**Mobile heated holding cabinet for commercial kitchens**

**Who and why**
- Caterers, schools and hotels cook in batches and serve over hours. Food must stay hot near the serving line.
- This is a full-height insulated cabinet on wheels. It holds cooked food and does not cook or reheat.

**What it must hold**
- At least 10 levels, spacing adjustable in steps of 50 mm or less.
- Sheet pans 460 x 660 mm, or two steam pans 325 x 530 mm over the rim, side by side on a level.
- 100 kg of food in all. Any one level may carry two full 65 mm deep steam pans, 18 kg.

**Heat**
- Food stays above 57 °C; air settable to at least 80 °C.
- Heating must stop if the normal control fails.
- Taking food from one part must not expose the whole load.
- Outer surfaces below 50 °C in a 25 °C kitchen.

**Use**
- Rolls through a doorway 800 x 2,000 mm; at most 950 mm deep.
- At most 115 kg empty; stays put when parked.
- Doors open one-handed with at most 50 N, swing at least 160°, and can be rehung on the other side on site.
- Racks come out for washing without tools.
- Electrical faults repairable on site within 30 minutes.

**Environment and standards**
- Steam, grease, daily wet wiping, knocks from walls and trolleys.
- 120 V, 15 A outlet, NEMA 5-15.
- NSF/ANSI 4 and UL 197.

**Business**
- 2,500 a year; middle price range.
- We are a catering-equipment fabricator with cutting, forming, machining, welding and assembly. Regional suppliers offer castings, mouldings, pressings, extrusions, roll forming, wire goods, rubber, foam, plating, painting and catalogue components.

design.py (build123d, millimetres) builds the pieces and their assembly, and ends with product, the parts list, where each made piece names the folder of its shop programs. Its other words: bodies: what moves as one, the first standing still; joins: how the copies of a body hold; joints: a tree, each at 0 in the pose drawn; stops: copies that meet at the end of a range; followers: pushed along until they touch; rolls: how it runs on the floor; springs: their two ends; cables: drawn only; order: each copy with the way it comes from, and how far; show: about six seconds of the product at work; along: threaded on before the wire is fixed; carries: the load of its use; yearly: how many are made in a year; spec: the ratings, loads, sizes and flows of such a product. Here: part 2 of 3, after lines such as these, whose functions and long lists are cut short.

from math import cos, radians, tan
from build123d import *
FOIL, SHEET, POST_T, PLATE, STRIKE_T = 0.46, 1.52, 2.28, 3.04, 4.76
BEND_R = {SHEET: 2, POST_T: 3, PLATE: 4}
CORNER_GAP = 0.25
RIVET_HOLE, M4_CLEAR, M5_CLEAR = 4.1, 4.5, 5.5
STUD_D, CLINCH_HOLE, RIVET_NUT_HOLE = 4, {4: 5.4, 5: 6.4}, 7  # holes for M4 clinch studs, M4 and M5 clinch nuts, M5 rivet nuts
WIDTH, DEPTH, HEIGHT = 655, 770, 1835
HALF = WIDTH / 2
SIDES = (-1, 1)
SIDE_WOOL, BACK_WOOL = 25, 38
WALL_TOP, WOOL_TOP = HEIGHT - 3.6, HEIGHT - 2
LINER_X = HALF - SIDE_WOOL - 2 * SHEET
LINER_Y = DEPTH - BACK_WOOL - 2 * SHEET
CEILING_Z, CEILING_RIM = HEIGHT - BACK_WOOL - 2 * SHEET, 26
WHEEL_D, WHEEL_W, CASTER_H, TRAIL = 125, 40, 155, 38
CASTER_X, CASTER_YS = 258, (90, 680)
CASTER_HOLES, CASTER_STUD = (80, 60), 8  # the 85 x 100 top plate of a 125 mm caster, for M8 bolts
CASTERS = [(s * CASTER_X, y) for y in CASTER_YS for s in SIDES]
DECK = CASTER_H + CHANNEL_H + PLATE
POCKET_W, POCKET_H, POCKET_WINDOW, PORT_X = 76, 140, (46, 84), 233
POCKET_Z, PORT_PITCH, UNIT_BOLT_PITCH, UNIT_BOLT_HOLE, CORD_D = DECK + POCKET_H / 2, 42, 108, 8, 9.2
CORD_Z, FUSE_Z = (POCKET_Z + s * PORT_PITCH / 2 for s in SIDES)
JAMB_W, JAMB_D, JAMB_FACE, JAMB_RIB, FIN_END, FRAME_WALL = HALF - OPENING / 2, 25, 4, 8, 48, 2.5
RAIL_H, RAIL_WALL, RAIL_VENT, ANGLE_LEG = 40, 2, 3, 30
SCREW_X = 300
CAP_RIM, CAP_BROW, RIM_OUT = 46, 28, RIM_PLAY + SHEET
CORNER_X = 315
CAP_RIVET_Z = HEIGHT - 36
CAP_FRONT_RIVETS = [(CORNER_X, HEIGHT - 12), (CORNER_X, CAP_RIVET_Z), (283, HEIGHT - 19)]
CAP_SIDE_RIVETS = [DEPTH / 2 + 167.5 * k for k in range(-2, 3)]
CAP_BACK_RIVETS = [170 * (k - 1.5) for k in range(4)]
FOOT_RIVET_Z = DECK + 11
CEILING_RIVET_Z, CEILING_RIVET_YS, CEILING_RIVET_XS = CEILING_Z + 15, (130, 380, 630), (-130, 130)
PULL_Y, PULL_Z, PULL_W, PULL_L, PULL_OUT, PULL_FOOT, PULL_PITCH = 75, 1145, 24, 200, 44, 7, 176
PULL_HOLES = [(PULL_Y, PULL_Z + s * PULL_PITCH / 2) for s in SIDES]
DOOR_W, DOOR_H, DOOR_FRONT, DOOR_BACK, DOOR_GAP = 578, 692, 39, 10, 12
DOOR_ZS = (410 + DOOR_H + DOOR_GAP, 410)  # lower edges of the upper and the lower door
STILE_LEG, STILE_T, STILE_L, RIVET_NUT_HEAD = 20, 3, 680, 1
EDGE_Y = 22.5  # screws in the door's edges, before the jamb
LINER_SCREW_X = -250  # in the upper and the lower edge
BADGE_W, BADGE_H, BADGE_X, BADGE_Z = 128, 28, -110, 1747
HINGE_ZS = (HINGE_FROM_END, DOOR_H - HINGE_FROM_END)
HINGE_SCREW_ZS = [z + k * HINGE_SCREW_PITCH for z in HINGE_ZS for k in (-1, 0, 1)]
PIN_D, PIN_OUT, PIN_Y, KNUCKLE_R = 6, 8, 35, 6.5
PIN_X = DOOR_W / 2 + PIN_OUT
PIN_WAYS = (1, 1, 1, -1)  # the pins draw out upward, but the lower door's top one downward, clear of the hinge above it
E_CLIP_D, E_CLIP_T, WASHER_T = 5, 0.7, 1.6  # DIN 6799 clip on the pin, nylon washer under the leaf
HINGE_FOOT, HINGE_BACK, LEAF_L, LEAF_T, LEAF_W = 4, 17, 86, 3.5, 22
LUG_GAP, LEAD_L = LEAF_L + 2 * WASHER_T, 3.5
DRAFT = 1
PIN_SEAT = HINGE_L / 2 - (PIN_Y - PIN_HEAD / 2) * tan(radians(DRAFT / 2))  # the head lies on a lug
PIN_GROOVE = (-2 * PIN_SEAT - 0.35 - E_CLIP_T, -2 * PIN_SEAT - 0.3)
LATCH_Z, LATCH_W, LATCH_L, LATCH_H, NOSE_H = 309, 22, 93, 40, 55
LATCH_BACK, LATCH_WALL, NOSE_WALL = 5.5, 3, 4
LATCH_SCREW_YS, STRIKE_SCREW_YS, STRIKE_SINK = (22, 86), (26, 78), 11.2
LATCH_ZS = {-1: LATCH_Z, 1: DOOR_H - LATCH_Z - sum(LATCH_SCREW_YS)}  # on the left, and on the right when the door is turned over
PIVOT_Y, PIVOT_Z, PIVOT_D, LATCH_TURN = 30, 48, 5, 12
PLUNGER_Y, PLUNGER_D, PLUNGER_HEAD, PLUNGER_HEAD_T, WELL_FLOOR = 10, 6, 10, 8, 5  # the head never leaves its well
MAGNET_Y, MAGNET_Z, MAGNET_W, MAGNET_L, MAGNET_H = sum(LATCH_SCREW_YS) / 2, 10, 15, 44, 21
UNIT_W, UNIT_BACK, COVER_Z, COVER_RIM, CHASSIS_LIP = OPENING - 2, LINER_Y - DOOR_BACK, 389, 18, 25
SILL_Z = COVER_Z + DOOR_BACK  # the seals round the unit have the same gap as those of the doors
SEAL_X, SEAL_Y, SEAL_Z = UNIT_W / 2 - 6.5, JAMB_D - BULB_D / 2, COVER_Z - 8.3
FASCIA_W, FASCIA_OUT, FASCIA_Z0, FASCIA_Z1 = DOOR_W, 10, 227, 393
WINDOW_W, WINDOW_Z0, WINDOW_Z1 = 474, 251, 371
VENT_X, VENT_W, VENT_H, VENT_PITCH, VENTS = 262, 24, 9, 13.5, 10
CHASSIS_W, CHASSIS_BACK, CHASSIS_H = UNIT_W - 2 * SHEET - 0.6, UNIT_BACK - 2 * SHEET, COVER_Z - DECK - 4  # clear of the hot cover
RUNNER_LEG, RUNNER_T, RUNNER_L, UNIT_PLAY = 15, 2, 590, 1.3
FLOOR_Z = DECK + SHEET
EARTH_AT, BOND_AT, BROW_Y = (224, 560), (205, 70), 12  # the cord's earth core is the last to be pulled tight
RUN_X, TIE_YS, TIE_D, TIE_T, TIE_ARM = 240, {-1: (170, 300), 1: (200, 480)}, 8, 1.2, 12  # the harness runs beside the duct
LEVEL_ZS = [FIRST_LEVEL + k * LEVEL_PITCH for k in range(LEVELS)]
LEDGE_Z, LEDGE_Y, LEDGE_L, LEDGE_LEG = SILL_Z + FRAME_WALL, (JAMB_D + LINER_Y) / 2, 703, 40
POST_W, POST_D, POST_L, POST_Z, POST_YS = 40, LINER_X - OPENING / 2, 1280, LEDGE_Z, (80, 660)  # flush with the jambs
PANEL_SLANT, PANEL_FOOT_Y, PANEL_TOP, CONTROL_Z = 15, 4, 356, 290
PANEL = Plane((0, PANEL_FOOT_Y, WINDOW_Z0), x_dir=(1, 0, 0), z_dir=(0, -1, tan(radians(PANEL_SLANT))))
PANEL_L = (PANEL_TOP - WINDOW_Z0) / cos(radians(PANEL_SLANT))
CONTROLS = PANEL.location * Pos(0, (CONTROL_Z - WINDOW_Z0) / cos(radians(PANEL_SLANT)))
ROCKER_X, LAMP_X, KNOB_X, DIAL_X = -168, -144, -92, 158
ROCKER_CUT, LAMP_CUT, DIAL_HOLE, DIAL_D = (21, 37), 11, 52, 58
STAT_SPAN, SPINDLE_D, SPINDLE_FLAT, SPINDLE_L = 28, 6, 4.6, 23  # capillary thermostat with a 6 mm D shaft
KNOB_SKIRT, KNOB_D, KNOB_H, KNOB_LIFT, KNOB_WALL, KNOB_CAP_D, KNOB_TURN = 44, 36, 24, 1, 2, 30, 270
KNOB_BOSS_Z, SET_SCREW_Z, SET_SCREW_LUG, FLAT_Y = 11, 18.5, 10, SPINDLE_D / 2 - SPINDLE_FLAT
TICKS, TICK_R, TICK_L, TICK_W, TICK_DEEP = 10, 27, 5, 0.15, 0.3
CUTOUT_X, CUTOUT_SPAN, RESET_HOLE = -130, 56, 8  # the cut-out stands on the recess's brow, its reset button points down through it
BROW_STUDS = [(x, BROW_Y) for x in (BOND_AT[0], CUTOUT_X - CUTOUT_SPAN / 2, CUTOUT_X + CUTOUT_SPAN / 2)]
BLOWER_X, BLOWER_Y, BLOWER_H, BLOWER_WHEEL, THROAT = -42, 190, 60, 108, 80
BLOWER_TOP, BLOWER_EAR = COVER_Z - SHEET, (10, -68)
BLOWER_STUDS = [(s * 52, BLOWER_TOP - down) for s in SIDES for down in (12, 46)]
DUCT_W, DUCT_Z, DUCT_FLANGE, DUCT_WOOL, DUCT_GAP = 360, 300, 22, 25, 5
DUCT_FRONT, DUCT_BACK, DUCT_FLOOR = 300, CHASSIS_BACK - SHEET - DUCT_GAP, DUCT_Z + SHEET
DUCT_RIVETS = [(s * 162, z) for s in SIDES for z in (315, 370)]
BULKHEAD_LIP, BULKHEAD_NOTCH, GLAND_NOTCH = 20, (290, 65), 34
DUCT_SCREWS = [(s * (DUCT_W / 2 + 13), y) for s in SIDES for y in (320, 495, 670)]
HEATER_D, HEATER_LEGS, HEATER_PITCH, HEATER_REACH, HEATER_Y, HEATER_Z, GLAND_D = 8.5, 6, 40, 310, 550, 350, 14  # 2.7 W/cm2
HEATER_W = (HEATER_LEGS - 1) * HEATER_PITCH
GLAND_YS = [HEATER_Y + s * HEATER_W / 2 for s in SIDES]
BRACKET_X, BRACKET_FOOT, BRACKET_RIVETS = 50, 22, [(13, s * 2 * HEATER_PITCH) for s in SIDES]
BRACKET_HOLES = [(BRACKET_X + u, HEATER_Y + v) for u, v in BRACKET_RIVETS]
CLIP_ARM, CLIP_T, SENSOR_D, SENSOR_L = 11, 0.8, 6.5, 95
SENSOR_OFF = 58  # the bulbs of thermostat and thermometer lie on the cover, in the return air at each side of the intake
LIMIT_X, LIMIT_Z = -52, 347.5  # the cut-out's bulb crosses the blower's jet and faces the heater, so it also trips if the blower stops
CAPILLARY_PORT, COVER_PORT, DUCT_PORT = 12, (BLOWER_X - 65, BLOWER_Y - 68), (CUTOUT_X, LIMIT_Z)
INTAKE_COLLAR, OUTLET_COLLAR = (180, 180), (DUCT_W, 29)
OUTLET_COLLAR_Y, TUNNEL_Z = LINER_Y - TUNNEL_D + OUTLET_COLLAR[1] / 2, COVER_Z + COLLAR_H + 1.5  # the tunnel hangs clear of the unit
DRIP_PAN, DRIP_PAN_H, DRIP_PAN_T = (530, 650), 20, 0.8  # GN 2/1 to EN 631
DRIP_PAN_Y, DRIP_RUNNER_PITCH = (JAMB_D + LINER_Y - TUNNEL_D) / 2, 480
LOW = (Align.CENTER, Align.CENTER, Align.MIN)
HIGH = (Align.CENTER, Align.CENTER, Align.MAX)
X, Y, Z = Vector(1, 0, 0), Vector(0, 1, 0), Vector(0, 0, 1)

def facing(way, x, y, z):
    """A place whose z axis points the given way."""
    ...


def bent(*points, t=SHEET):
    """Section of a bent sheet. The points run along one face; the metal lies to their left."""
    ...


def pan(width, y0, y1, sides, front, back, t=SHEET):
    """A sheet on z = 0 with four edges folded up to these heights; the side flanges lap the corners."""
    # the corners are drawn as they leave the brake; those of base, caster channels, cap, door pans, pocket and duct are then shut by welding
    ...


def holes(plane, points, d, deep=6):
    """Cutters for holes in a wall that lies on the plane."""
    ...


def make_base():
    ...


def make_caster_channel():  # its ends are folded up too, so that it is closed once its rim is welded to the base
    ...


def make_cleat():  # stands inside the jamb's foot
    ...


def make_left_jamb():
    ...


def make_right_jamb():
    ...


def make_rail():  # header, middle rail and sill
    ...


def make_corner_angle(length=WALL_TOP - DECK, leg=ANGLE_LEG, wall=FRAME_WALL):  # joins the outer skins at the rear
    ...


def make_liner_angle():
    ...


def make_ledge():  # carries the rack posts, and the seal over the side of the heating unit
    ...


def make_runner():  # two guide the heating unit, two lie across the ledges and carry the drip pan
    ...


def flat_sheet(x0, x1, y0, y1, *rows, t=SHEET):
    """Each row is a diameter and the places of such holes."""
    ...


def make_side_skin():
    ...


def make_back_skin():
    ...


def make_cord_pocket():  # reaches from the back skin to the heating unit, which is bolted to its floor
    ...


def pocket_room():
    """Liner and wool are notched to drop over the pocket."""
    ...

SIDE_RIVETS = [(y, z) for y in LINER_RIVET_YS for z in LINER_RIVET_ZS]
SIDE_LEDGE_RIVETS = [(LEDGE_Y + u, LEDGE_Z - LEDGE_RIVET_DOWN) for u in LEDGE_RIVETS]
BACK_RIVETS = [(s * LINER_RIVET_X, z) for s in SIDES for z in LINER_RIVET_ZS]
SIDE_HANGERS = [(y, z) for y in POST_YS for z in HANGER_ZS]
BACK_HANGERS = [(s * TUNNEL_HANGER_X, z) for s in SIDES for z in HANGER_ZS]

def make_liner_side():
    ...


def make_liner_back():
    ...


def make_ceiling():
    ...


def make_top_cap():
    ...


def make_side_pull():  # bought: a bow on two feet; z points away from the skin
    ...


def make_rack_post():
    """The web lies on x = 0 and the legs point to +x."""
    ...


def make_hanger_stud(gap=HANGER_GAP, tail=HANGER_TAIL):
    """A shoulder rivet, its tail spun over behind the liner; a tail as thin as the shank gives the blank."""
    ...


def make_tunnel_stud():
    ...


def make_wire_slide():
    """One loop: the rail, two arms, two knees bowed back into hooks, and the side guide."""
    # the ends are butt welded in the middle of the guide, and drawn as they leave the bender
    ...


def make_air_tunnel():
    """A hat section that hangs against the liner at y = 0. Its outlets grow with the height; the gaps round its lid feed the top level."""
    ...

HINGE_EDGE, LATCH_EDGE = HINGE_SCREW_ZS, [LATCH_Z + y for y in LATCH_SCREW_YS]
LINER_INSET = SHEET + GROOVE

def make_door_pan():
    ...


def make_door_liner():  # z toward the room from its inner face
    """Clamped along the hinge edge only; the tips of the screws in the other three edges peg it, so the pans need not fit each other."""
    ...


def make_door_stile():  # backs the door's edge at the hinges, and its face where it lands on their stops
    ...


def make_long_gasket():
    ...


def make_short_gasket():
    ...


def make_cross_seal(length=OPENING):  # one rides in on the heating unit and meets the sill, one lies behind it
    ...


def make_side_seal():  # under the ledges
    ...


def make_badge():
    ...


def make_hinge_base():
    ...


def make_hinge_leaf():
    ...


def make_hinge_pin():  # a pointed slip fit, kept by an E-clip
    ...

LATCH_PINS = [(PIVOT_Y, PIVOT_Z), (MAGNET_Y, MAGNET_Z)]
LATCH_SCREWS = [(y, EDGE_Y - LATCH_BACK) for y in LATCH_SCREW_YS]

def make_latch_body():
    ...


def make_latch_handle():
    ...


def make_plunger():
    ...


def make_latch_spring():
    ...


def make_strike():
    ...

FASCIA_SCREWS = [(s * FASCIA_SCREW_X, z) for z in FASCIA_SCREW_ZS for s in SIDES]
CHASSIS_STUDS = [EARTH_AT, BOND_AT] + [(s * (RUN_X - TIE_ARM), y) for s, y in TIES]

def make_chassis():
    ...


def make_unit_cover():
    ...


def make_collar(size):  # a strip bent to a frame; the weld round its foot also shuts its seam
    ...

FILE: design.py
def make_intake_collar():
    return make_collar(INTAKE_COLLAR)


def make_outlet_collar():
    return make_collar(OUTLET_COLLAR)

def gland_room(z):
    """Notches for the heater's ends, in a piece that stands at this height."""
    with BuildPart(mode=Mode.PRIVATE) as room:
        with Locations([(-DUCT_W / 2, y, HEATER_Z - GLAND_NOTCH / 2 - z) for y in GLAND_YS]):
            Box(4 * DUCT_WOOL, GLAND_NOTCH, BLOWER_H, align=LOW)
    return room.part


def make_bulkhead():  # a box round the duct's insulation, which parts it from motor and wiring
    top = BLOWER_TOP - FLOOR_Z
    with BuildPart() as bulkhead:
        add(pan(DUCT_W + 2 * (DUCT_WOOL + SHEET), DUCT_FRONT - SHEET, DUCT_BACK + DUCT_GAP / 2, top, top, BULKHEAD_LIP))
        with Locations((0, DUCT_FRONT, top)):  # for the blower and the capillary
            Box(BULKHEAD_NOTCH[0], 4 * SHEET, BULKHEAD_NOTCH[1], align=HIGH, mode=Mode.SUBTRACT)
        add(gland_room(FLOOR_Z), mode=Mode.SUBTRACT)
        add(holes(Plane.XZ.offset(-DUCT_FRONT), [(x, z - FLOOR_Z) for x, z in DUCT_RIVETS], RIVET_HOLE), mode=Mode.SUBTRACT)
    return bulkhead.part


def make_heater_duct():  # lies in its insulation, clear of the chassis; the cover is screwed down on its flanges
    x, top, r = DUCT_W / 2, BLOWER_TOP - DUCT_Z, SHEET + BEND_R[SHEET]
    inlet = Plane.XZ.offset(-DUCT_FRONT)
    with BuildPart() as duct:
        add(pan(DUCT_W, DUCT_FRONT, DUCT_BACK, top - r, top, top))
        with BuildSketch(inlet):
            add(bent((-x - DUCT_FLANGE, top - SHEET), (-x, top - SHEET), (-x, top - 2 * r)))
            mirror(about=Plane.YZ)
        extrude(amount=DUCT_FRONT - DUCT_BACK)
        with Locations((0, DUCT_FRONT, top)):
            Box(THROAT - 2, 4 * SHEET, BLOWER_H - 1, align=HIGH, mode=Mode.SUBTRACT)
        for d, points in ((STUD_D, BLOWER_STUDS + [(LIMIT_X, LIMIT_Z + CLIP_ARM)]), (RIVET_HOLE, DUCT_RIVETS), (CAPILLARY_PORT, [DUCT_PORT])):
            add(holes(inlet, [(u, z - DUCT_Z) for u, z in points], d), mode=Mode.SUBTRACT)
        add(holes(Plane.XY.offset(top), DUCT_SCREWS, CLINCH_HOLE[4]), mode=Mode.SUBTRACT)
        add(holes(Plane.YZ.offset(-x), [(y, HEATER_Z - DUCT_Z) for y in GLAND_YS], GLAND_D + 0.5), mode=Mode.SUBTRACT)
        add(holes(Plane.XY, BRACKET_HOLES, RIVET_HOLE), mode=Mode.SUBTRACT)
    return duct.part


def make_heater_bracket():
    z = HEATER_Z - DUCT_FLOOR
    with BuildPart() as bracket:
        with BuildSketch(Plane.XZ):
            add(bent((0, z + 10), (0, 0), (BRACKET_FOOT, 0)))
        extrude(amount=HEATER_W / 2 + 12, both=True)
        with BuildSketch(Plane.YZ):
            with Locations((0, z + 10.25)), GridLocations(HEATER_PITCH, 0, HEATER_LEGS, 1):
                SlotCenterToCenter(20, HEATER_D + 0.5, rotation=90)
        extrude(amount=SHEET, mode=Mode.SUBTRACT)
        add(holes(Plane.XY, BRACKET_RIVETS, RIVET_HOLE), mode=Mode.SUBTRACT)
    return bracket.part


def make_fascia():
    """Its face lies on y = 0; heights are above the floor."""
    x, back, r = FASCIA_W / 2, FASCIA_OUT - 1.2, SHEET + BEND_R[SHEET]
    middle = (WINDOW_Z0 + WINDOW_Z1) / 2
    with BuildPart() as fascia:
        with BuildSketch(Plane.XY.offset(FASCIA_Z0)):
            add(bent((-x, back), (-x, 0), (x, 0), (x, back)))
        extrude(amount=FASCIA_Z1 - FASCIA_Z0 - r)
        with BuildSketch(Plane.YZ):
            add(bent((back, FASCIA_Z1), (0, FASCIA_Z1), (0, FASCIA_Z0)))
        extrude(amount=x - r, both=True)
        with BuildSketch(Plane.XZ):
            with Locations((0, middle)):
                RectangleRounded(WINDOW_W, WINDOW_Z1 - WINDOW_Z0, 1)
                with GridLocations(2 * VENT_X, VENT_PITCH, 2, VENTS):
                    RectangleRounded(VENT_W, VENT_H, 1)
            with Locations(FASCIA_SCREWS):
                Circle(M4_CLEAR / 2 + 0.25)
        extrude(amount=-SHEET, mode=Mode.SUBTRACT)
    return fascia.part


TICK_ANGLES = [-90 - k * KNOB_TURN / (TICKS - 1) for k in range(TICKS)]

def make_control_panel():
    """A slanted recess with two lips and two cheeks, in the cabinet's own coordinates."""
    lip, x, r = SHEET - FASCIA_OUT, WINDOW_W / 2, BEND_R[SHEET]
    top_y = PANEL_FOOT_Y + (PANEL_TOP - WINDOW_Z0) * tan(radians(PANEL_SLANT))
    with BuildPart() as panel:
        with BuildSketch(Plane(PANEL.from_local_coords((0, 2 * r, 0)), x_dir=X, z_dir=PANEL.y_dir)):
            add(bent((-x, -50), (-x, 0), (x, 0), (x, -50)))
        extrude(amount=PANEL_L - 4 * r)
        split(bisect_by=Plane((0, lip + CORNER_GAP, 0), z_dir=Y))
        with BuildSketch(Plane.YZ):
            add(bent((lip, COVER_Z - 1), (lip, PANEL_TOP), (top_y, PANEL_TOP), (PANEL_FOOT_Y, WINDOW_Z0), (lip, WINDOW_Z0), (lip, FASCIA_Z0 + 1)))
        extrude(amount=x - r, both=True)
        with BuildSketch(Plane.XZ.offset(-lip)):
            with Locations(FASCIA_SCREWS):
                Circle(M4_CLEAR / 2 + 0.25)
            with Locations((0, WINDOW_Z1 - 4.5)), GridLocations(16, 0, 29, 1):
                SlotOverall(11, 4)
        extrude(amount=-SHEET, mode=Mode.SUBTRACT)
        with BuildSketch(Plane(CONTROLS)):
            with Locations((ROCKER_X, 0)):
                Rectangle(*ROCKER_CUT)
            with Locations((LAMP_X, 0)):
                Rectangle(LAMP_CUT, LAMP_CUT)
            with Locations((DIAL_X, 0)):
                Circle(DIAL_HOLE / 2)
            with Locations((KNOB_X, 0)):
                Circle(5)
                with GridLocations(STAT_SPAN, 0, 2, 1):
                    Circle(M4_CLEAR / 2)
        extrude(amount=-SHEET, mode=Mode.SUBTRACT)
        with BuildSketch(Plane(CONTROLS)):
            with Locations([Pos(KNOB_X, 0) * Rot(Z=a) * Pos(TICK_R, 0) for a in TICK_ANGLES]):
                Rectangle(TICK_L, TICK_W)
        extrude(amount=-TICK_DEEP, mode=Mode.SUBTRACT)
        add(holes(Plane.XY.offset(PANEL_TOP), BROW_STUDS, STUD_D), mode=Mode.SUBTRACT)
        add(holes(Plane.XY.offset(PANEL_TOP), [(CUTOUT_X, BROW_Y)], RESET_HOLE), mode=Mode.SUBTRACT)
    return panel.part


def spindle_section(play=0):
    with BuildSketch(mode=Mode.PRIVATE) as section:
        Circle((SPINDLE_D + play) / 2)
        with Locations((0, FLAT_Y - play / 2)):
            Rectangle(SPINDLE_D, SPINDLE_D, align=(Align.CENTER, Align.MAX), mode=Mode.SUBTRACT)
    return section.sketch


def set_screw_hole(d):
    """Of this diameter in the lug, and wide enough for the screw in the knob's side."""
    with BuildPart(mode=Mode.PRIVATE) as hole:
        for size, start in ((d, -FLAT_Y - 0.2), (3.5, SET_SCREW_LUG + 1)):
            with Locations(facing(-Y, 0, -start, SET_SCREW_Z)):
                Cylinder(size / 2, KNOB_SKIRT, align=LOW)
    return hole.part

def knob_moulding():
    skirt, grip, w, cone, boss = KNOB_SKIRT / 2, KNOB_D / 2, KNOB_WALL, 9, KNOB_BOSS_Z
    under = KNOB_H - FOIL - w
    with BuildPart() as knob:
        with BuildSketch(Plane.XZ) as section:
            Polygon((skirt - w, 0), (skirt, 0), (skirt - 0.1, 4), (grip, cone), (grip - 1, KNOB_H), (KNOB_CAP_D / 2 + 0.15, KNOB_H),
                    (KNOB_CAP_D / 2 + 0.1, KNOB_H - FOIL), (0, KNOB_H - FOIL), (0, boss), (4.8, boss), (5, under),
                    (grip - 0.8 - w, under), (grip - w, cone - 0.8), (skirt - 0.1 - w, 3.2), align=None)
            fillet(section.vertices().group_by(Axis.Y)[-1].sort_by(Axis.X)[-1], 1)
            fillet(section.vertices().filter_by(lambda v: abs(v.Y - under) < 0.01), 0.8)
        revolve(axis=Axis.Z)
        with BuildSketch(Plane.XY.offset(4)):  # pointer
            with Locations((0, -grip + 1.5)):
                Rectangle(2, skirt - grip + 1, align=(Align.CENTER, Align.MAX))
        extrude(amount=cone - 2, taper=2 * DRAFT)
        with BuildSketch(Plane.XY.offset(SET_SCREW_Z - 3.2)):  # lug for the set screw
            RectangleRounded(6.2, SET_SCREW_LUG, 1, align=(Align.CENTER, Align.MAX))
        extrude(amount=7, taper=-DRAFT)
        with BuildSketch(Plane.XY.offset(boss)):
            add(spindle_section(0.3))
        extrude(amount=under - boss, taper=0.55 * DRAFT, mode=Mode.SUBTRACT)
        add(set_screw_hole(2.5), mode=Mode.SUBTRACT)
    return knob.part


def make_knob():
    with BuildPart() as knob:
        add(knob_moulding())
        add(set_screw_hole(3), mode=Mode.SUBTRACT)  # M3
    return knob.part


def make_knob_cap():
    with BuildPart() as cap:
        Cylinder(KNOB_CAP_D / 2, FOIL, align=LOW)
    return cap.part


# Bought parts

def turned(*profile):
    """A round part from its radii and heights."""
    with BuildPart(mode=Mode.PRIVATE) as part:
        with BuildSketch(Plane.XZ):
            Polygon(*profile, align=None)
        revolve(axis=Axis.Z)
    return part.part


def make_pan_screw(d, length, head, high):
    with BuildPart() as screw:
        Cylinder(head / 2, high, align=LOW)
        fillet(screw.edges().sort_by(Axis.Z)[-1], high / 2)
        Cylinder(d / 2, length, align=HIGH)
        with Locations((0, 0, high)), PolarLocations(0, 2, angular_range=180):
            Box(d, d / 5, high, mode=Mode.SUBTRACT)
    return screw.part


def make_strike_screw():
    with BuildPart() as screw:
        add(turned((0, 0), (5.6, 0), (2.5, -3.1), (2.5, -12), (0, -12)))
        with BuildSketch():
            RegularPolygon(1.5, 6, major_radius=False)
        extrude(amount=-2, mode=Mode.SUBTRACT)
    return screw.part


def make_set_screw():
    with BuildPart() as screw:
        Cylinder(1.5, 8, align=HIGH)
        with BuildSketch():
            RegularPolygon(0.75, 6, major_radius=False)
        extrude(amount=-2, mode=Mode.SUBTRACT)
    return screw.part


def make_nut(d, flats, high):
    with BuildPart() as nut:
        with BuildSketch():
            RegularPolygon(flats / 2, 6, major_radius=False)
            Circle(d / 2, mode=Mode.SUBTRACT)
        extrude(amount=high)
    return nut.part


def make_rod(d, length):
    with BuildPart() as rod:
        Cylinder(d / 2, length, align=LOW)
    return rod.part


def make_rivet(grip):
    return turned((1.2, 1.7), (2.8, 1.4), (4.2, 0.6), (4.2, 0), (2, 0), (2, -grip), (2.9, -grip), (2.9, -grip - 2), (2.2, -grip - 4),
                  (0, -grip - 4), (0, 0.5), (1.2, 0.5))


def make_rivet_nut():  # M5, as set
    body = RIVET_NUT_HOLE / 2
    return turned((2.5, -8.5), (body, -8.5), (body, -3), (4.7, -2.6), (4.7, -SHEET), (body, -SHEET), (body, 0), (5, 0), (5, RIVET_NUT_HEAD),
                  (2.8, RIVET_NUT_HEAD), (2.8, -3), (2.5, -3))


def make_tube(bore, d, length):  # washers and spring pins
    return turned((bore / 2, 0), (d / 2, 0), (d / 2, length), (bore / 2, length))


def make_clinch_nut(d, across):  # stands on the side of the sheet away from the screw's head
    shank = CLINCH_HOLE[d] / 2
    return turned((d / 2, -0.9), (shank, -0.9), (shank, 0), (across / 2, 0), (across / 2, 2), (d / 2, 2))


def make_e_clip():
    with BuildPart() as clip:
        add(make_tube(E_CLIP_D, 11, E_CLIP_T))
        Box(11, 4.1, 2, align=(Align.MIN, Align.CENTER, Align.CENTER), mode=Mode.SUBTRACT)
    return clip.part


def make_flange_nut(d, flats, high, flange):  # serrated
    with BuildPart() as nut:
        add(make_nut(d, flats, high))
        add(make_tube(d, flange, high / 6))
    return nut.part


def make_flange_bolt():  # M5, serrated
    with BuildPart() as bolt:
        with BuildSketch():
            RegularPolygon(4, 6, major_radius=False)
        extrude(amount=5.4)
        Cylinder(5.9, 1, align=LOW)
        Cylinder(2.5, 10, align=HIGH)
    return bolt.part


def make_grommet(hole, bore):
    r, lip = hole / 2, hole / 2 + 2
    return turned((bore / 2, 2), (lip, 2), (lip, 0), (r, 0), (r, -SHEET), (lip, -SHEET), (lip, -SHEET - 2), (bore / 2, -SHEET - 2))


def make_side_wool():  # the rivets' tails and the pulls' nuts only dent the boards, which are drawn with holes there
    tails = SIDE_LEDGE_RIVETS + SIDE_HANGERS + [(y, CEILING_RIVET_Z) for y in CEILING_RIVET_YS] + [(y, CAP_RIVET_Z) for y in CAP_SIDE_RIVETS[:-1]]
    return flat_sheet(FIN_END, LINER_Y + SHEET + FRAME_WALL - ANGLE_LEG, DECK, WOOL_TOP, (8, tails), (10, PULL_HOLES), t=SIDE_WOOL)


def make_back_wool():
    x = HALF - SHEET - FRAME_WALL
    tails = BACK_RIVETS + BACK_HANGERS + [(u, CEILING_RIVET_Z) for u in CEILING_RIVET_XS] + [(u, CAP_RIVET_Z) for u in CAP_BACK_RIVETS]
    with BuildPart() as wool:
        add(flat_sheet(-x, x, DECK, WOOL_TOP, (8, tails), t=BACK_WOOL))
        add(pocket_room(), mode=Mode.SUBTRACT)
        with Locations([(s * x, HEIGHT / 2, z) for s in SIDES for z in (0, BACK_WOOL)]):  # rebates for the angles
            Box(2 * (x - LINER_X + ANGLE_LEG), HEIGHT, 2 * FRAME_WALL, mode=Mode.SUBTRACT)
    return wool.part


def make_top_wool():
    inset = RIM_OUT + BEND_R[SHEET]
    return flat_sheet(inset - LINER_X, LINER_X - inset, JAMB_D + inset, LINER_Y - inset, t=BACK_WOOL)


def make_door_wool():
    return flat_sheet(14 - DOOR_W / 2, DOOR_W / 2 - STILE_LEG - 2, 13, DOOR_H - 13, t=SIDE_WOOL)


def make_duct_wool():  # a bed and two sides, cut from board and drawn as one
    with BuildPart() as wool:
        with BuildSketch(Plane.XZ.offset(-DUCT_FRONT - 2)) as section:
            with Locations((0, FLOOR_Z + SHEET - DUCT_Z)):
                Rectangle(DUCT_W + 2 * DUCT_WOOL, BLOWER_TOP - FLOOR_Z - 10, align=(Align.CENTER, Align.MIN))
            fillet(section.vertices().group_by(Axis.Y)[0], 2.5)
            Rectangle(DUCT_W, DUCT_W, align=(Align.CENTER, Align.MIN), mode=Mode.SUBTRACT)
        extrude(amount=DUCT_FRONT - DUCT_BACK + 4)
        add(gland_room(DUCT_Z), mode=Mode.SUBTRACT)
        add(holes(Plane.XY, BRACKET_HOLES, 10), mode=Mode.SUBTRACT)
    return wool.part


def make_drip_pan():  # covers the intake and the hot end of the cover; it lifts out once the lowest slides are unhooked
    w, l = DRIP_PAN
    with BuildPart() as tray:
        with BuildSketch(Plane.XY.offset(DRIP_PAN_H)):
            RectangleRounded(w, l, 25)
        extrude(amount=-DRIP_PAN_T)
        for t, mode in ((0, Mode.ADD), (DRIP_PAN_T, Mode.SUBTRACT)):
            with BuildSketch(Plane.XY.offset(DRIP_PAN_H)):
                RectangleRounded(w - 24 - 2 * t, l - 24 - 2 * t, 25 - t)
            extrude(amount=t - DRIP_PAN_H, taper=10, mode=mode)
    return tray.part


def make_magnet():  # ferrite between two pole plates; it rocks on its pin
    with BuildPart() as magnet:
        with Locations((0, MAGNET_Y, STRIKE_T - LATCH_BACK)):
            Box(MAGNET_W, MAGNET_L, MAGNET_H, align=LOW)
            Box(MAGNET_W - 5, MAGNET_L, 1, align=LOW, mode=Mode.SUBTRACT)
        add(holes(Plane.YZ, [(MAGNET_Y, MAGNET_Z)], PIVOT_D + 0.3, MAGNET_W), mode=Mode.SUBTRACT)
    return magnet.part


AXLE = Vector(TRAIL, 0, WHEEL_D / 2 - CASTER_H)
ON_AXLE = Plane(AXLE, x_dir=X, z_dir=-Y)
FORK_W = WHEEL_W + 10


def make_caster_plate():
    with BuildPart() as plate:
        with BuildSketch():
            RectangleRounded(100, 85, 6)
            with GridLocations(*CASTER_HOLES, 2, 2):
                Circle(8.7 / 2, mode=Mode.SUBTRACT)
        extrude(amount=-3)
        add(turned((0, -3), (22, -3), (27, -9), (6, -9), (6, -18), (9, -18), (9, -21), (0, -21)))  # upper race and king pin
    return plate.part


def make_caster_fork():
    with BuildPart() as fork:
        with BuildSketch(Plane.XZ):
            with Locations((TRAIL, AXLE.Z)):
                Circle(12)
            with Locations((0, -19)):
                Rectangle(52, 8)
            make_hull()
        extrude(amount=FORK_W / 2, both=True)
        with Locations((0, 0, -17.9)):
            Box(2 * WHEEL_D, FORK_W - 6, WHEEL_D, align=HIGH, mode=Mode.SUBTRACT)
        add(turned((0, -9.1), (27, -9.1), (28, -15), (0, -15)))  # lower race
        Cylinder(6.1, 40, mode=Mode.SUBTRACT)
        with Locations(ON_AXLE):
            Cylinder(5, FORK_W + 16)
            with Locations((0, 0, FORK_W / 2 + 6), (0, 0, -FORK_W / 2 - 6)):
                Cylinder(8, 5)
    return fork.part


def make_caster_wheel():
    with BuildPart() as wheel:
        with Locations(ON_AXLE):
            Cylinder(WHEEL_D / 2, WHEEL_W)
            fillet(wheel.edges().filter_by(GeomType.CIRCLE), 8)
            with Locations((0, 0, WHEEL_W / 2), (0, 0, -WHEEL_W / 2)):
                Cylinder(WHEEL_D / 3, WHEEL_W / 2, mode=Mode.SUBTRACT)
            Cylinder(12, FORK_W - 6.4)
            Cylinder(5.1, FORK_W, mode=Mode.SUBTRACT)
    return wheel.part


def make_brake_pedal():  # rocks on the axle and cams the fork's leg against the hub
    with BuildPart() as pedal:
        with BuildSketch(ON_AXLE.offset(FORK_W / 2 + 0.2)):
            SlotOverall(96, 22)
            Circle(5.1, mode=Mode.SUBTRACT)
        extrude(amount=3)
        with Locations(ON_AXLE.offset(FORK_W / 2 + 0.2)), Locations((-28, 9.5), (28, 9.5)):
            Box(22, 3, 18, align=LOW)
    return pedal.part


def snap_case(w, h, deep, rim, tabs):
    """A panel part with a rim in front, two wedges behind the sheet and push-on tabs."""
    with BuildPart(mode=Mode.PRIVATE) as case:
        Box(w + 3, h + 3, rim, align=LOW)
        chamfer(case.edges().group_by(Axis.Z)[-1], 0.5)
        Box(w - 0.2, h - 0.2, deep, align=HIGH)
        with BuildSketch(Plane.YZ):
            with Locations((0, -SHEET - 0.05)):
                Trapezoid(h + 1.2, 5, 80, rotation=180, align=(Align.CENTER, Align.MIN))
        extrude(amount=w / 4, both=True)
        with Locations([(x, y, -deep) for x, y in tabs]):
            Box(6.3, 0.8, 9, align=HIGH)
    return case.part


ROCKER_TABS, ROCKER_DEEP, ROCKER_TILT = [(x, y) for y in (-8, 8) for x in (-5.5, 5.5)], 20, 8
LAMP_TABS, LAMP_DEEP = [(0, -3), (0, 3)], 22


def make_switch_housing():
    with BuildPart() as housing:
        add(snap_case(*ROCKER_CUT, ROCKER_DEEP, 2.2, ROCKER_TABS))
        Box(ROCKER_CUT[0] - 2.5, ROCKER_CUT[1] - 3, 14, mode=Mode.SUBTRACT)
        add(holes(Plane.YZ, [(0, 0)], 2.1, ROCKER_CUT[0] / 2 - 0.5), mode=Mode.SUBTRACT)
    return housing.part


def make_switch_rocker():
    y = ROCKER_CUT[1] / 2 - 2.6
    with BuildPart() as rocker:
        with BuildSketch(Plane.YZ):
            Polygon((-y, -2), (y, -2), (y, 6), (0, 4), (-y, 6), align=None, rotation=ROCKER_TILT)
        extrude(amount=ROCKER_CUT[0] / 2 - 1.5, both=True)
        add(holes(Plane.YZ, [(0, 0)], 2, ROCKER_CUT[0] / 2 - 0.6))
    return rocker.part


def make_pilot_lamp():
    return snap_case(LAMP_CUT, LAMP_CUT, LAMP_DEEP, 3, LAMP_TABS)


STAT_TABS, STAT_DEEP = [(-10, 0), (10, 0)], 30


def make_thermostat():
    with BuildPart() as stat:
        Box(44, 36, STAT_DEEP, align=HIGH)
        fillet(stat.edges().filter_by(Axis.Z), 3)
        add(holes(Plane.XY, [(s * STAT_SPAN / 2, 0) for s in SIDES], 4), mode=Mode.SUBTRACT)  # M4
        add(holes(Plane.XY, [(0, 0)], SPINDLE_D + 0.1, 8), mode=Mode.SUBTRACT)
        with Locations([(x, y, -STAT_DEEP) for x, y in STAT_TABS]):
            Box(6.3, 0.8, 9, align=HIGH)
    return stat.part


def make_thermostat_spindle():
    with BuildPart() as spindle:
        Cylinder(SPINDLE_D / 2, 16)
        with BuildSketch():
            add(spindle_section())
        extrude(amount=SPINDLE_L)
    return spindle.part


def make_thermometer_case():
    r, barb = DIAL_HOLE / 2 - 0.1, -SHEET - 0.05
    return turned((0, -26), (r - 0.5, -26), (r + 0.6, barb), (r, barb), (r, 0), (DIAL_D / 2, 0), (DIAL_D / 2, 2.5), (r - 1, 5), (22, 5),
                  (22, -2), (0, -2))


def make_thermometer_dial():
    with BuildPart() as dial:
        Cylinder(22, 1, align=LOW)
        with Locations((0, 0, 1)), PolarLocations(18, 13, -45, 270, endpoint=True):
            Box(5, 0.8, 0.6, mode=Mode.SUBTRACT)
        Hole(1.05)
    return dial.part


def make_thermometer_needle():
    with BuildPart() as needle:
        with BuildSketch(Plane.XY.offset(1.5)):
            Circle(2.5)
            Polygon((-5, -1.2), (18, 0), (-5, 1.2), align=None, rotation=225)
        extrude(amount=0.8)
        Cylinder(1, 1.5, align=LOW)
    return needle.part


def make_p_clip(d, t, arm, wide):
    with BuildPart() as clip:
        with BuildSketch(Plane.YZ):
            with Locations((0, d / 2 + t)):
                Circle(d / 2 + t)
            Rectangle(arm + 5, 2 * t, align=Align.MIN)
            with Locations((0, d / 2 + t)):
                Circle(d / 2, mode=Mode.SUBTRACT)
        extrude(amount=wide / 2, both=True)
        add(holes(Plane.XY, [(0, arm)], 4.4), mode=Mode.SUBTRACT)
    return clip.part


def scroll_outline(wall=0):
    with BuildSketch(mode=Mode.PRIVATE) as outline:
        with Locations((10, -8)):
            Circle(72 - wall)
        with Locations((-BLOWER_X, -8)):
            Rectangle(THROAT - 2 * wall, DUCT_FRONT - BLOWER_Y + 8 + wall, align=(Align.CENTER, Align.MIN))
    return outline.sketch


def make_blower_scroll():
    """The inlet lies on z = 0, the motor hangs below."""
    mouth = DUCT_FRONT - BLOWER_Y
    with BuildPart() as scroll:
        with BuildSketch():
            add(scroll_outline())
        extrude(amount=-BLOWER_H)
        with Locations((-BLOWER_X, mouth - 1, 0)):  # outlet flange
            Box(THROAT + 44, 2, BLOWER_H, align=HIGH)
        with BuildSketch(Plane.XY.offset(-1)):
            add(scroll_outline(1))
        extrude(amount=2 - BLOWER_H, mode=Mode.SUBTRACT)
        Cylinder(45, 4, mode=Mode.SUBTRACT)
        Hole(4)
        add(holes(Plane.XZ.offset(-mouth), [(x - BLOWER_X, z - BLOWER_TOP) for x, z in BLOWER_STUDS], M4_CLEAR), mode=Mode.SUBTRACT)
        with Locations(BLOWER_EAR):  # M4 bush
            Cylinder(4.5, 7, align=HIGH)
            Hole(2, 7)
    return scroll.part


MOTOR_TABS = [(-9, -50, -BLOWER_H - 24), (9, -50, -BLOWER_H - 24)]


def make_blower_motor():
    with BuildPart() as motor:
        with Locations((0, 0, -BLOWER_H)):
            Box(58, 14, 46, align=HIGH)  # bearing brackets
        with Locations((0, -10, -BLOWER_H - 24)):
            Box(61, 64, 16)  # laminations
            with Locations((0, -23, 0)):
                Box(35, 26, 36)  # coil
        with Locations(MOTOR_TABS):
            Box(6.3, 9, 0.8)
        Hole(2.55)
    return motor.part


def make_blower_wheel():
    r = BLOWER_WHEEL / 2
    with BuildPart() as wheel:
        add(turned((0, -42), (8, -42), (8, -54), (r, -54), (r, -55), (2.5, -55), (2.5, -110), (8, -110), (8, -118), (0, -118)))
        with BuildSketch(Plane.XY.offset(-54)):
            with PolarLocations(r - 5, 20):
                Rectangle(9, 1, rotation=30)
        extrude(amount=48)
        add(turned((r - 10, -6), (r, -6), (r, -5), (r - 10, -5)))
        with Locations((0, 0, -114)), PolarLocations(21, 5):  # the motor's cooling fan
            Box(28, 16, 1, rotation=(25, 0, 0))
    return wheel.part


def make_heater():
    """A sheathed tube bent to three hairpins along +z; its glands seat on z = 0."""
    r, x = HEATER_PITCH / 2, HEATER_W / 2
    bow, turn = HEATER_REACH - r, 50
    with BuildPart() as heater:
        with BuildLine(Plane.XZ) as path:
            Line((-x, -18), (-x, bow))
            CenterArc((r - x, bow), r, 0, 180)
            Line((2 * r - x, bow), (2 * r - x, turn))
            CenterArc((3 * r - x, turn), r, 180, 180)
            Line((-r, turn), (-r, bow))
            CenterArc((0, bow), r, 90, 90)
            mirror(about=Plane.YZ)
        with BuildSketch(Plane.XY.offset(-18)):
            with Locations((-x, 0)):
                Circle(HEATER_D / 2)
        sweep(path=path.wire())
        with Locations([(s * x, 0) for s in SIDES]):
            add(make_nut(HEATER_D - 1, 19, 5))
            Cylinder(GLAND_D / 2, 15, align=HIGH)
            Box(6.3, 0.8, 34, align=HIGH)
    return heater.part


CUTOUT_TABS = [(-10, 13, 12), (10, 13, 12)]

def make_cutout():
    with BuildPart() as cutout:
        with BuildSketch():
            RectangleRounded(CUTOUT_SPAN + 12, 26, 3)
            with GridLocations(CUTOUT_SPAN, 0, 2, 1):
                Circle(M4_CLEAR / 2, mode=Mode.SUBTRACT)
        extrude(amount=1)
        Box(40, 26, 24, align=LOW)
        Cylinder(3, 5, align=HIGH)  # reset button
        with Locations(CUTOUT_TABS):
            Box(6.3, 18, 0.8)
    return cutout.part


def snap_bush(bore, deep):
    """A head on z = 0 and a barbed body for the 15.9 x 14.3 hole."""
    with BuildPart(mode=Mode.PRIVATE) as bush:
        add(turned((bore / 2, 0), (7.85, 0), (7.85, -SHEET - 0.05), (8.45, -SHEET - 0.05), (7, -12), (6.5, -deep), (bore / 2, -deep)))
        Box(20, 14.1, 3 * deep, mode=Mode.INTERSECT)
        add(make_tube(bore, 18.9, 8))
    return bush.part


def make_strain_relief():
    return snap_bush(CORD_D, 12)


FUSE_TABS, FUSE_DEEP = [(0, -4), (0, 4)], 40


def make_fuse_holder():
    with BuildPart() as holder:
        add(snap_bush(0, FUSE_DEEP))
        with Locations((0, 0, 8)):  # the cap turns with a screwdriver
            Box(10, 1.5, 4, mode=Mode.SUBTRACT)
        with Locations([(x, y, -FUSE_DEEP) for x, y in FUSE_TABS]):
            Box(6.3, 0.8, 9, align=HIGH)
    return holder.part


def make_ring_terminal():
    with BuildPart() as terminal:
        Cylinder(4.25, 0.8, align=LOW)
        Box(3.4, 9, 0.8, align=(Align.CENTER, Align.MIN, Align.MIN))
        add(holes(Plane.XZ.offset(-13), [(0, 2.2)], 4.4, 5))
        add(holes(Plane.XY, [(0, 0)], 4.3), mode=Mode.SUBTRACT)
    return terminal.part


def make_plug():
    """NEMA 5-15P; the cord leaves along +z."""
    with BuildPart() as plug:
        Box(26, 27, 26, align=LOW)
        fillet(plug.edges().filter_by(Axis.Z), 6)
        add(turned((0, 26), (9, 26), (6, 46), (0, 46)))
        with Locations((-6.35, 5.2), (6.35, 5.2)):
            Box(1.5, 6.35, 17.5, align=HIGH)
        with Locations((0, -6.7)):
            Cylinder(2.4, 20.6, align=HIGH)
    return plug.part


# Places

def front(x, y, z):
    """A place that looks at the user, with its y axis up."""
    return Pos(x, y, z) * Rot(X=90)


def sideways(x, y=0, z=0):
    """A place that looks to the right, with its y axis up."""
    return Pos(x, y, z) * Plane.YZ.location


def on_rack(side, y, z):
    return Pos(side * LINER_X, y, z) * Rot(Z=90 + 90 * side)


def on_door(z, way):
    """The middle of the door's edge on that side, as a place for its gasket."""
    reach = Vector(way.X * DOOR_W / 2, 0, way.Z * DOOR_H / 2)
    return Plane(Vector(0, -DOOR_BACK, z + DOOR_H / 2) + reach, x_dir=-way, z_dir=(-way).cross(Y)).location


def strip(way, run, x, y, z):
    """A place for a seal or a runner that stands out one way and runs along another."""
    return Plane((x, y, z), x_dir=way.cross(run), z_dir=run).location


def spot(place, *point):
    return list((place * Pos(*point)).position)


RAIL_ZS = (WALL_TOP - RAIL_H / 2, DOOR_ZS[0] - DOOR_GAP / 2, SILL_Z + RAIL_H / 2)
CASTER_PLACES = [Pos(x, y, CASTER_H) for x, y in CASTERS]
STUD_PLACES = [caster * hole for caster in CASTER_PLACES for hole in GridLocations(*CASTER_HOLES, 2, 2).locations]
SLIDE_PLACES = [on_rack(s, sum(POST_YS) / 2, z) for s in SIDES for z in LEVEL_ZS]
LATCHES = [front(-SCREW_X, -LATCH_BACK, z + LATCH_Z) for z in DOOR_ZS]

HINGE_HEIGHTS = [door + z for door in DOOR_ZS for z in HINGE_ZS]
ROCKER, LAMP, KNOB, DIAL = (CONTROLS * Pos(x, 0) for x in (ROCKER_X, LAMP_X, KNOB_X, DIAL_X))
STAT = KNOB * Pos(0, 0, -SHEET)
BLOWER = Pos(BLOWER_X, BLOWER_Y, BLOWER_TOP)
HEATER = sideways(SHEET - DUCT_W / 2, HEATER_Y, HEATER_Z)
CUTOUT = Pos(CUTOUT_X, BROW_Y, PANEL_TOP + SHEET)
CLIPS = [*[Pos(BLOWER_X + s * SENSOR_OFF, BLOWER_Y, COVER_Z) * Rot(Z=-90 * s) for s in SIDES], front(LIMIT_X, DUCT_FRONT + SHEET, LIMIT_Z) * Rot(Y=180)]
SENSORS = [clip * facing(way, *(-way * tail + Z * (SENSOR_D / 2 + CLIP_T))) for clip, way, tail in zip(CLIPS, (X, -X, -X), (SENSOR_L / 2, SENSOR_L / 2, 8))]
FUSE = front(PORT_X, CHASSIS_BACK, FUSE_Z) * Rot(Y=180)
EARTHS = [Pos(*EARTH_AT, FLOOR_Z), Pos(*BOND_AT, FLOOR_Z), Pos(*BROW_STUDS[0], PANEL_TOP + SHEET)]
STUDS = [  # each stands on its sheet; with what holds it, and the thickness that its nut clamps
    *[(p, sheet, 0.8) for p, sheet in zip(EARTHS, ("Chassis-1", "Chassis-1", "Control panel-1"))],
    *[(Pos(x, y, PANEL_TOP + SHEET), "Control panel-1", 1) for x, y in BROW_STUDS[1:]],
    *[(Pos(x, y, FLOOR_Z), "Chassis-1", 2 * TIE_T) for x, y in CHASSIS_STUDS[2:]],
    *[(p * Pos(0, CLIP_ARM), sheet, 2 * CLIP_T) for p, sheet in zip(CLIPS, ("Unit cover-1", "Unit cover-1", "Heater duct-1"))],
    *[(front(x, DUCT_FRONT, z), "Heater duct-1", 2) for x, z in BLOWER_STUDS]]
RUNNERS = [*[strip(Z, -s * Y, s * (CHASSIS_W / 2 + UNIT_PLAY), JAMB_D + 5 + RUNNER_L / 2, DECK) for s in SIDES],
           *[strip(Z, X, 0, DRIP_PAN_Y + s * DRIP_RUNNER_PITCH / 2, LEDGE_Z) for s in SIDES]]
HINGE_PINS = [Pos(PIN_X, -PIN_Y, z + way * PIN_SEAT) * Rot(Y=90 - 90 * way) for z, way in zip(HINGE_HEIGHTS, PIN_WAYS)]
LINER_SCREWS = [facing(s * Z, LINER_SCREW_X, -EDGE_Y, z + (1 + s) * DOOR_H / 2) for z in DOOR_ZS for s in SIDES]
PLUG = Pos(60, DEPTH - 90, 13.5) * Rot(X=-90)

if __name__ == "__main__":
    channel, cleat, rail, corner_angle, liner_angle = make_caster_channel(), make_cleat(), make_rail(), make_corner_angle(), make_liner_angle()
    side_skin, liner_side, side_pull, post, slide = make_side_skin(), make_liner_side(), make_side_pull(), make_rack_post(), make_wire_slide()
    ledge, runner, stile, tunnel_stud = make_ledge(), make_runner(), make_door_stile(), make_tunnel_stud()
    door_pan, door_liner, long_gasket, short_gasket = make_door_pan(), make_door_liner(), make_long_gasket(), make_short_gasket()
    hinge_base, hinge_leaf, hinge_pin, strike = make_hinge_base(), make_hinge_leaf(), make_hinge_pin(), make_strike()
    latch_body, handle, plunger, spring, magnet = make_latch_body(), make_latch_handle(), make_plunger(), make_latch_spring(), make_magnet()
    caster_plate, fork, wheel, pedal = make_caster_plate(), make_caster_fork(), make_caster_wheel(), make_brake_pedal()
    sheet_rivet, liner_rivet, jamb_rivet = (make_rivet(SHEET + t) for t in (SHEET, FRAME_WALL, JAMB_FACE))
    rim_rivet, corner_rivet = (make_rivet(RIM_OUT + t) for t in (SHEET, JAMB_FACE))
    jamb_screw, leaf_screw, latch_screw = (make_pan_screw(5, length, 9.5, 3.7) for length in (12, 20, 35))
    stat_screw, unit_screw, liner_screw = (make_pan_screw(4, length, 8, 3.1) for length in (6, 8, 12))
    strike_screw, unit_bolt, rivet_nut = make_strike_screw(), make_flange_bolt(), make_rivet_nut()
    caster_stud, caster_nut, latch_pin = make_rod(CASTER_STUD, 16), make_flange_nut(CASTER_STUD, 13, 8, 17.9), make_tube(PIVOT_D - 2, PIVOT_D, LATCH_W)
    stud, flange_nut, terminal = make_rod(STUD_D, 10), make_flange_nut(STUD_D, 7, 4.6, 10), make_ring_terminal()
    clinch_m4, clinch_m5, e_clip, washer = make_clinch_nut(4, 7.9), make_clinch_nut(5, 8.7), make_e_clip(), make_tube(6.4, 12, WASHER_T)
    gland_nut, gland_washer, sensor = make_nut(GLAND_D, 21, 7), make_tube(GLAND_D + 0.2, 24.1, 3), make_rod(SENSOR_D, SENSOR_L)
    bulb_clip, harness_clip = make_p_clip(SENSOR_D, CLIP_T, CLIP_ARM, 12), make_p_clip(TIE_D, TIE_T, TIE_ARM, 10)
    hanger, grommet, cross_seal, side_seal = make_hanger_stud(), make_grommet(CAPILLARY_PORT, 4), make_cross_seal(), make_side_seal()
    side_wool, door_wool = make_side_wool(), make_door_wool()

    assembly = Compound(children=[
        Pos(0, 0, DECK) * make_base(),  # Base-1
        *[Pos(0, y, CASTER_H) * channel for y in CASTER_YS],  # Caster channel
        *[p * Pos(0, 0, PLATE) * Rot(X=180) * caster_stud for p in STUD_PLACES],  # Caster stud
        *[p * Pos(0, 0, -3) * Rot(X=180) * caster_nut for p in STUD_PLACES],  # Caster nut
        *[p * caster_plate for p in CASTER_PLACES[:2]],  # Front caster plate
        *[p * fork for p in CASTER_PLACES[:2]],  # Front caster fork
        *[p * wheel for p in CASTER_PLACES[:2]],  # Front caster wheel
        *[p * pedal for p in CASTER_PLACES[:2]],  # Brake pedal
        *[p * caster_plate for p in CASTER_PLACES[2:]],  # Rear caster plate
        *[p * fork for p in CASTER_PLACES[2:]],  # Rear caster fork
        *[p * wheel for p in CASTER_PLACES[2:]],  # Rear caster wheel
        *[Pos(s * CORNER_X, JAMB_FACE, DECK) * cleat for s in SIDES],  # Cleat
        Pos(-HALF, 0, DECK) * make_left_jamb(),  # Left jamb-1
        Pos(HALF, 0, DECK) * make_right_jamb(),  # Right jamb-1
        *[Pos(0, JAMB_D / 2, z) * rail for z in RAIL_ZS],  # Rail
        *[Pos(s * (HALF - SHEET), DEPTH - SHEET, DECK) * Rot(Z=225 - 45 * s) * corner_angle for s in SIDES],  # Corner angle
        *[Pos(s * (LINER_X + SHEET + FRAME_WALL), LINER_Y + SHEET + FRAME_WALL, DECK) * Rot(Z=225 - 45 * s) * liner_angle for s in SIDES],  # Liner angle
        *[sideways(x) * side_skin for x in (-HALF, HALF - SHEET)],  # Side skin
        front(0, DEPTH, 0) * make_back_skin(),  # Back skin-1
        *[sideways(x) * side_wool for x in (SHEET - HALF, LINER_X + SHEET)],  # Side wool
        front(0, DEPTH - SHEET, 0) * make_back_wool(),  # Back wool-1
        Pos(0, 0, CEILING_Z + SHEET) * make_top_wool(),  # Top wool-1
        *[sideways(x) * liner_side for x in (-LINER_X - SHEET, LINER_X)],  # Liner side
        front(0, LINER_Y + SHEET, 0) * make_liner_back(),  # Liner back-1
        Pos(0, 0, CEILING_Z) * make_ceiling(),  # Ceiling-1
        Pos(0, 0, HEIGHT) * make_top_cap(),  # Top cap-1
        *[sideways(s * HALF, PULL_Y, PULL_Z) * Rot(Y=90 - 90 * s) * side_pull for s in SIDES],  # Side pull
        *[facing(-s * X, s * (HALF - SHEET), y, z) * clinch_m5 for s in SIDES for y, z in PULL_HOLES],  # Pull nut
        *[facing(s * X, s * (HALF + PULL_FOOT), y, z) * jamb_screw for s in SIDES for y, z in PULL_HOLES],  # Pull screw
        front(PORT_X, CHASSIS_BACK, POCKET_Z) * Rot(Y=180) * make_cord_pocket(),  # Cord pocket-1
        *[facing(-s * X, s * LINER_X, y, z) * liner_rivet for s in SIDES for y, z in SIDE_RIVETS],  # Liner rivet
        *[front(x, LINER_Y, z) * liner_rivet for x, z in BACK_RIVETS],  # Liner rivet
        *[facing(-s * X, s * (LINER_X - RIM_OUT), y, CEILING_RIVET_Z) * rim_rivet for s in SIDES for y in CEILING_RIVET_YS],  # Ceiling rivet
        *[front(x, LINER_Y - RIM_OUT, CEILING_RIVET_Z) * rim_rivet for x in CEILING_RIVET_XS],  # Ceiling rivet
        *[facing(s * X, s * (HALF + RIM_OUT), y, CAP_RIVET_Z) * rim_rivet for s in SIDES for y in CAP_SIDE_RIVETS],  # Cap rivet
        *[facing(Y, x, DEPTH + RIM_OUT, CAP_RIVET_Z) * rim_rivet for x in CAP_BACK_RIVETS],  # Cap rivet
        *[front(s * x, -RIM_OUT, z) * corner_rivet for s in SIDES for x, z in CAP_FRONT_RIVETS],  # Corner rivet
        *[front(s * CORNER_X, 0, FOOT_RIVET_Z) * jamb_rivet for s in SIDES],  # Foot rivet
        *[facing(-s * X, s * LINER_X, y, z) * hanger for s in SIDES for y, z in SIDE_HANGERS],  # Hanger stud
        *[front(x, LINER_Y, z) * tunnel_stud for x, z in BACK_HANGERS],  # Tunnel stud
        *[on_rack(s, LEDGE_Y, LEDGE_Z) * Rot(X=-90) * Pos(0, 0, -LEDGE_L / 2) * ledge for s in SIDES],  # Ledge
        *[facing(-s * X, s * (LINER_X - FRAME_WALL), y, z) * liner_rivet for s in SIDES for y, z in SIDE_LEDGE_RIVETS],  # Ledge rivet
        *[strip(-Z, Y, s * SEAL_X, LEDGE_Y, SILL_Z) * side_seal for s in SIDES],  # Side seal
        strip(Z, X, 0, SEAL_Y, COVER_Z) * cross_seal,  # Cross seal-1
        strip(-Y, X, 0, LINER_Y, SEAL_Z) * cross_seal,  # Cross seal-2
        *[on_rack(s, y, POST_Z) * post for s in SIDES for y in POST_YS],  # Rack post
        *[p * slide for p in SLIDE_PLACES],  # Wire slide
        Pos(0, LINER_Y, TUNNEL_Z) * make_air_tunnel(),  # Air tunnel-1
        *[p * Pos(0, 0, -RUNNER_L / 2) * runner for p in RUNNERS],  # Runner
        Pos(0, DRIP_PAN_Y, LEDGE_Z + RUNNER_LEG) * make_drip_pan(),  # Drip pan-1

        *[front(0, -DOOR_FRONT, z) * Rot(Y=180) * door_pan for z in DOOR_ZS],  # Door pan
        *[front(0, -DOOR_BACK, z) * door_liner for z in DOOR_ZS],  # Door liner
        *[front(0, SHEET + SIDE_WOOL - DOOR_FRONT, z) * door_wool for z in DOOR_ZS],  # Door wool
        *[Pos(DOOR_W / 2 - SHEET, SHEET - DOOR_FRONT, z + DOOR_H / 2) * Rot(Y=180) * stile for z in DOOR_ZS],  # Door stile
        *[facing(X, DOOR_W / 2 - LINER_INSET, -EDGE_Y, z + y) * rivet_nut for z in DOOR_ZS for y in HINGE_EDGE],  # Door nut
        *[facing(X, SHEET - DOOR_W / 2, -EDGE_Y, z + y) * clinch_m5 for z in DOOR_ZS for y in LATCH_EDGE],  # Latch nut
        *[p * facing(-Z, 0, 0, -SHEET) * clinch_m4 for p in LINER_SCREWS],  # Liner nut
        *[p * liner_screw for p in LINER_SCREWS],  # Liner screw
        *[on_door(z, s * X) * long_gasket for z in DOOR_ZS for s in SIDES],  # Long gasket

        *[on_door(z, s * Z) * short_gasket for z in DOOR_ZS for s in SIDES],  # Short gasket
        front(BADGE_X, -DOOR_FRONT, BADGE_Z) * make_badge(),  # Badge-1
        *[front(PIN_X, 0, z) * hinge_base for z in HINGE_HEIGHTS],  # Hinge base
        *[sideways(DOOR_W / 2, -PIN_Y, z) * hinge_leaf for z in HINGE_HEIGHTS],  # Hinge leaf
        *[p * hinge_pin for p in HINGE_PINS],  # Hinge pin
        *[p * Pos(0, 0, PIN_GROOVE[0]) * Rot(Z=90) * e_clip for p in HINGE_PINS],  # Pin clip
        *[Pos(PIN_X, -PIN_Y, z - LUG_GAP / 2) * washer for z in HINGE_HEIGHTS],  # Hinge washer
        *[front(SCREW_X, -HINGE_FOOT, door + z) * jamb_screw for door in DOOR_ZS for z in HINGE_SCREW_ZS],  # Jamb screw
        *[sideways(DOOR_W / 2 + LEAF_T, -EDGE_Y, door + z) * leaf_screw for door in DOOR_ZS for z in HINGE_SCREW_ZS],  # Leaf screw
        *[front(-SCREW_X, 0, door + z) * jamb_screw for door in DOOR_ZS for z in HINGE_SCREW_ZS],  # Filler screw
        *[front(SCREW_X, 0, door + LATCH_ZS[1] + y) * jamb_screw for door in DOOR_ZS for y in STRIKE_SCREW_YS],  # Filler screw
        *[p * Pos(0, 0, -LATCH_BACK) * strike for p in LATCHES],  # Strike
        *[p * Pos(0, y, STRIKE_T - LATCH_BACK) * strike_screw for p in LATCHES for y in STRIKE_SCREW_YS],  # Strike screw
        *[p * latch_body for p in LATCHES],  # Latch body
        *[p * handle for p in LATCHES],  # Latch handle
        *[p * Pos(0, PLUNGER_Y) * plunger for p in LATCHES],  # Plunger
        *[p * Pos(0, PLUNGER_Y, WELL_FLOOR) * spring for p in LATCHES],  # Latch spring
        *[p * magnet for p in LATCHES],  # Magnet
        *[p * facing(X, -LATCH_W / 2, y, z) * latch_pin for p in LATCHES for y, z in LATCH_PINS],  # Latch pin
        *[p * facing(-X, -LATCH_W / 2, y, z) * latch_screw for p in LATCHES for y, z in LATCH_SCREWS],  # Latch screw

        Pos(0, 0, DECK) * make_chassis(),  # Chassis-1
        Pos(0, 0, COVER_Z) * make_unit_cover(),  # Unit cover-1
        Pos(BLOWER_X, BLOWER_Y, COVER_Z) * make_intake_collar(),  # Intake collar-1
